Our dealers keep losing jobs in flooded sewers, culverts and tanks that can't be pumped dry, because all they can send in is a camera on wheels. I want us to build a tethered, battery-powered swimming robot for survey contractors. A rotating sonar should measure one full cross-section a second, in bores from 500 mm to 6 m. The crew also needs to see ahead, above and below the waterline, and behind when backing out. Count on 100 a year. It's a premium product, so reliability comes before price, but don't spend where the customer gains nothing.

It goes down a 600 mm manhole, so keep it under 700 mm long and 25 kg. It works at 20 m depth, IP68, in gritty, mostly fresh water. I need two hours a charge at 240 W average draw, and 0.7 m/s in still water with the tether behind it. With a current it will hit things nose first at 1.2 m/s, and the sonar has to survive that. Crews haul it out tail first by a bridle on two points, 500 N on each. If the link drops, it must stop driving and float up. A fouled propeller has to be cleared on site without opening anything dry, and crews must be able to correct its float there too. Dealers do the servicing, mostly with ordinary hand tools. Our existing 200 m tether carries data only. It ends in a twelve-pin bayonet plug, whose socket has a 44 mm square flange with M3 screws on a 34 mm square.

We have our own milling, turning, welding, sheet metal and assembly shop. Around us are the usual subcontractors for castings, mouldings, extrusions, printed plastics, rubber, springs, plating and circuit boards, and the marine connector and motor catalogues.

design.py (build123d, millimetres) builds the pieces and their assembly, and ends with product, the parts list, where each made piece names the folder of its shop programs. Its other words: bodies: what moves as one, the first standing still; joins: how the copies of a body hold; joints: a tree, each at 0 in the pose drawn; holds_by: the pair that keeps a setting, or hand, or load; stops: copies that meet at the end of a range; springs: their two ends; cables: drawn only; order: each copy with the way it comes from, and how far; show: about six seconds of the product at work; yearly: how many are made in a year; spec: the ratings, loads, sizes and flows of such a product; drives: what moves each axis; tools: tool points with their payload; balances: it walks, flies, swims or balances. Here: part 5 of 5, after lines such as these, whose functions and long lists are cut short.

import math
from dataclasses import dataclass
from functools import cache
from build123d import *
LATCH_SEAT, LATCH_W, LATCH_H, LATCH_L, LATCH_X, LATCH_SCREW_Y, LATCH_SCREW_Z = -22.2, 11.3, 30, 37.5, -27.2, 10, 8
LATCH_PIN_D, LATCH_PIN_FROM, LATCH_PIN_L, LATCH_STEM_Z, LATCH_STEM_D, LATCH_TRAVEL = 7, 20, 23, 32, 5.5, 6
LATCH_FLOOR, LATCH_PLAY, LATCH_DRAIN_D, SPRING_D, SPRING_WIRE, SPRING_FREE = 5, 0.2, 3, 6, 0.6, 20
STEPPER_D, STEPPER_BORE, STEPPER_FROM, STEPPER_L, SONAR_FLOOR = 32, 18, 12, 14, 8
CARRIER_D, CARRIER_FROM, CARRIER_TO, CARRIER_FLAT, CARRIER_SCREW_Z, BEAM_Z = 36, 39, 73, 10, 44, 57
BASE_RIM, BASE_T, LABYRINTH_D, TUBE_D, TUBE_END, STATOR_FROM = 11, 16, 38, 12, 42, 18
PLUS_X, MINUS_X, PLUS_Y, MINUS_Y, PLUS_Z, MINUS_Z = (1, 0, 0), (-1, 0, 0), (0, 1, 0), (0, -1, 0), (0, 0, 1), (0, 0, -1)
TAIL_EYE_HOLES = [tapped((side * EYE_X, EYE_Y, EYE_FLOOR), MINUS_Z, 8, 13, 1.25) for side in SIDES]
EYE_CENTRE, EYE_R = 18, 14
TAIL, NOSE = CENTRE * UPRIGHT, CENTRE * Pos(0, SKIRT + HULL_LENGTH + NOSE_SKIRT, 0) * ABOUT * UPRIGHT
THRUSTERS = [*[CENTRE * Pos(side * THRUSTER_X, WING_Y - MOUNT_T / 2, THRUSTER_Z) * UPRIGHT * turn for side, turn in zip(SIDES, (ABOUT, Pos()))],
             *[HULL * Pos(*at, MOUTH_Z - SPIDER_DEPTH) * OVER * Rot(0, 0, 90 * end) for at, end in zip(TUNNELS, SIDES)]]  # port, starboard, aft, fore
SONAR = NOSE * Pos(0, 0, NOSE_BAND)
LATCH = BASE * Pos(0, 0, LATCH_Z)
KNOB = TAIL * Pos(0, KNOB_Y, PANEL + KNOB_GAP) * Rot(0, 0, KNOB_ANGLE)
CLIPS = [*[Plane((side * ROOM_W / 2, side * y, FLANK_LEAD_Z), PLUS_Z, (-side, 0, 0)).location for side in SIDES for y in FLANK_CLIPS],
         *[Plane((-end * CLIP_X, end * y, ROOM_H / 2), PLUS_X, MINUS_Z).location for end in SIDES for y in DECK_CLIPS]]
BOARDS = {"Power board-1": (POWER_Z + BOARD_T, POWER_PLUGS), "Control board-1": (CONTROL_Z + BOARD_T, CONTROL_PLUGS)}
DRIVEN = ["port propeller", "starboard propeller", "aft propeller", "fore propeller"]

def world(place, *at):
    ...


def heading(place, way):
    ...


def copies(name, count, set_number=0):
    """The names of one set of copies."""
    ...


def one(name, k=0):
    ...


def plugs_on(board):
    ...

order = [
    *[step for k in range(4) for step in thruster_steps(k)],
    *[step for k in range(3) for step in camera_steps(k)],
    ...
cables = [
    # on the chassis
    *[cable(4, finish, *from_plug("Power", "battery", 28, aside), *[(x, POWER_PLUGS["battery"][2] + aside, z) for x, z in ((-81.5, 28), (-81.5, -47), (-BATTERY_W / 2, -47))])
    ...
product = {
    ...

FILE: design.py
    "joins": [
        *[[one(a, k), one(b, k), how] for k in range(4)
          for a, b, how in (("Motor stator", "Motor base", "glue"), ("Lead potting", "Motor base", "glue"), ("Thrust bush", "Motor base", "press"), ("Sleeve bearing", "Motor base", "press"),
                            ("Magnet ring", "Rotor bell", "glue"), ("Thrust washer", "Rotor bell", "glue"), ("Motor shaft", "Rotor bell", "press"))],
        *[[one("Lamp window", k), one("Camera housing", k // 2), "glue"] for k in range(6)],
        *[[one("Collimator", k), one("Lamp window", k), "glue"] for k in range(6)],
        *[[one(a, k), b, "weld"] for k in (0, 1) for a, b in (("Cage front", one("Cage", k)), ("Lock block", one("Guard bar", k)), ("Rail foot", "Guard rail-1"))],  # TIG
        *[[name, end, "weld"] for name in copies("Guard rib", 3) for end in ("Guard ring-1", "Guard shield-1")],
        *[[name, "Sonar spindle-1", "press"] for name in copies("Bearing inner ring", 2)],
        *[[name, "Sonar spindle-1", "glue"] for name in ("Stepper rotor-1", "Transformer rotor-1")],
        *[[name, "Sonar body-1", "glue"] for name in ("Stepper stator-1", "Transformer stator-1")],
        *[[name, "Transducer carrier-1", "glue"] for name in ("Sonar transducer-1", "Index magnet-1", "Oil cushion-1")],
        *[[name, "Sonar lid-1", "glue"] for name in ("Index switch-1", "Index lead sleeve-1")],
        ["Battery cushion-1", "Battery bridge-1", "glue"], ["Desiccant-1", "Nose cap-1", "glue"], ["Cap gasket-1", "Charge cap-1", "glue"],  # self-adhesive
        *[[name, "Hull-1", "glue"] for name in copies("Wire clip", len(CLIPS))],
        *[[one(name, k), one("Wing root", k), "glue"] for name in ("Root float", "Fore root float") for k in (0, 1)],
        *[[name, board, "solder"] for board in BOARDS for name in plugs_on(board)],  # only each pair's socket is soldered, and its plug pulls off
        *[[name, "Battery bridge-1", "press"] for name in copies("Standoff", 4)],  # self-clinching: the sheet flows into their grooves
    ],
    "joints": [
        *[{"name": name, "type": "hinge", "on": "hull", "moves": name, "at": world(place, 0, 0, TUBE_END / 2), "axis": heading(place, PLUS_Z)} for name, place in zip(DRIVEN, THRUSTERS)],
        {"name": "sonar rotor", "type": "hinge", "on": "hull", "moves": "sonar rotor", "at": world(SONAR, 0, 0, STEPPER_FROM + STEPPER_L / 2), "axis": heading(SONAR, PLUS_Z)},
        {"name": "power knob", "type": "hinge", "on": "hull", "moves": "power knob", "at": world(KNOB, 0, 0, 0), "axis": heading(KNOB, PLUS_Z), "range": [0, 90],
         "holds_by": ["Power switch-1", "Switch spindle-1"]},
        {"name": "latch", "type": "slide", "on": "hull", "moves": "latch", "at": world(LATCH, LATCH_X, 0, LATCH_STEM_Z), "axis": heading(LATCH, MINUS_Z), "range": [0, LATCH_TRAVEL]},
    ],
    "stops": [{"joint": "latch", "at": at, "between": ["Latch knob-1", "Latch block-1"]} for at in (0, LATCH_TRAVEL)],
    "springs": [{"copy": "Latch spring-1", "from": ["hull", world(LATCH, LATCH_X, 0, LATCH_FLOOR)], "to": ["latch", world(LATCH, LATCH_X, 0, LATCH_PIN_FROM)]}],
    "drives": [  # direct drives: 0.45 N m at 3000 rpm is 140 W, and 35 N of thrust from a wing's propeller; the sonar turns once a second
        *[{"joint": name, "by": [one("Motor stator", k), one("Magnet ring", k)], "rated": 0.45, "peak": 0.6, "speed": 18000, "brake": False} for k, name in enumerate(DRIVEN)],
        {"joint": "sonar rotor", "by": ["Stepper stator-1", "Stepper rotor-1"], "rated": 0.02, "peak": 0.03, "speed": 360, "brake": False},
    ],
    "tools": [{"on": "Sonar transducer-1", "at": world(SONAR, CARRIER_FLAT, 0, BEAM_Z), "payload_kg": 0}],
    "balances": True,  # it swims, upright by its buoyancy and level by its thrusters; ashore it rests on its keel
    "cables": cables,
    "order": order,
    "show": [
        {"move": {"latch": LATCH_TRAVEL}, "seconds": 0.4}, {"move": {"latch": 0}, "seconds": 0.3}, {"move": {"power knob": 90}, "seconds": 0.5}, {"light": True, "seconds": 0.3},
        {"move": {"aft propeller": -720, "fore propeller": 720, "sonar rotor": 360}, "seconds": 1, "steady": True},
        {"move": {"port propeller": 1440, "starboard propeller": -1440, "aft propeller": -1440, "fore propeller": 1440, "sonar rotor": 1080}, "seconds": 2, "steady": True},
        {"move": {"port propeller": 2160, "starboard propeller": -720, "aft propeller": -720, "fore propeller": 720, "sonar rotor": 1620}, "seconds": 1.5, "steady": True},
    ],
    "spec": {"size": [424, 642, None], "grams": 22000, "volts": 25.2, "watts": 240, "ip": 68, "run_hours": 2,
             "loads": [{"on": one("Eye bolt", k), "newtons": 500, "way": list(MINUS_Y), "at": world(TAIL * Pos(hole.at), 0, 0, EYE_CENTRE + EYE_R)}
                       for k, hole in enumerate(TAIL_EYE_HOLES)]},  # hauled out by the tether's bridle
}
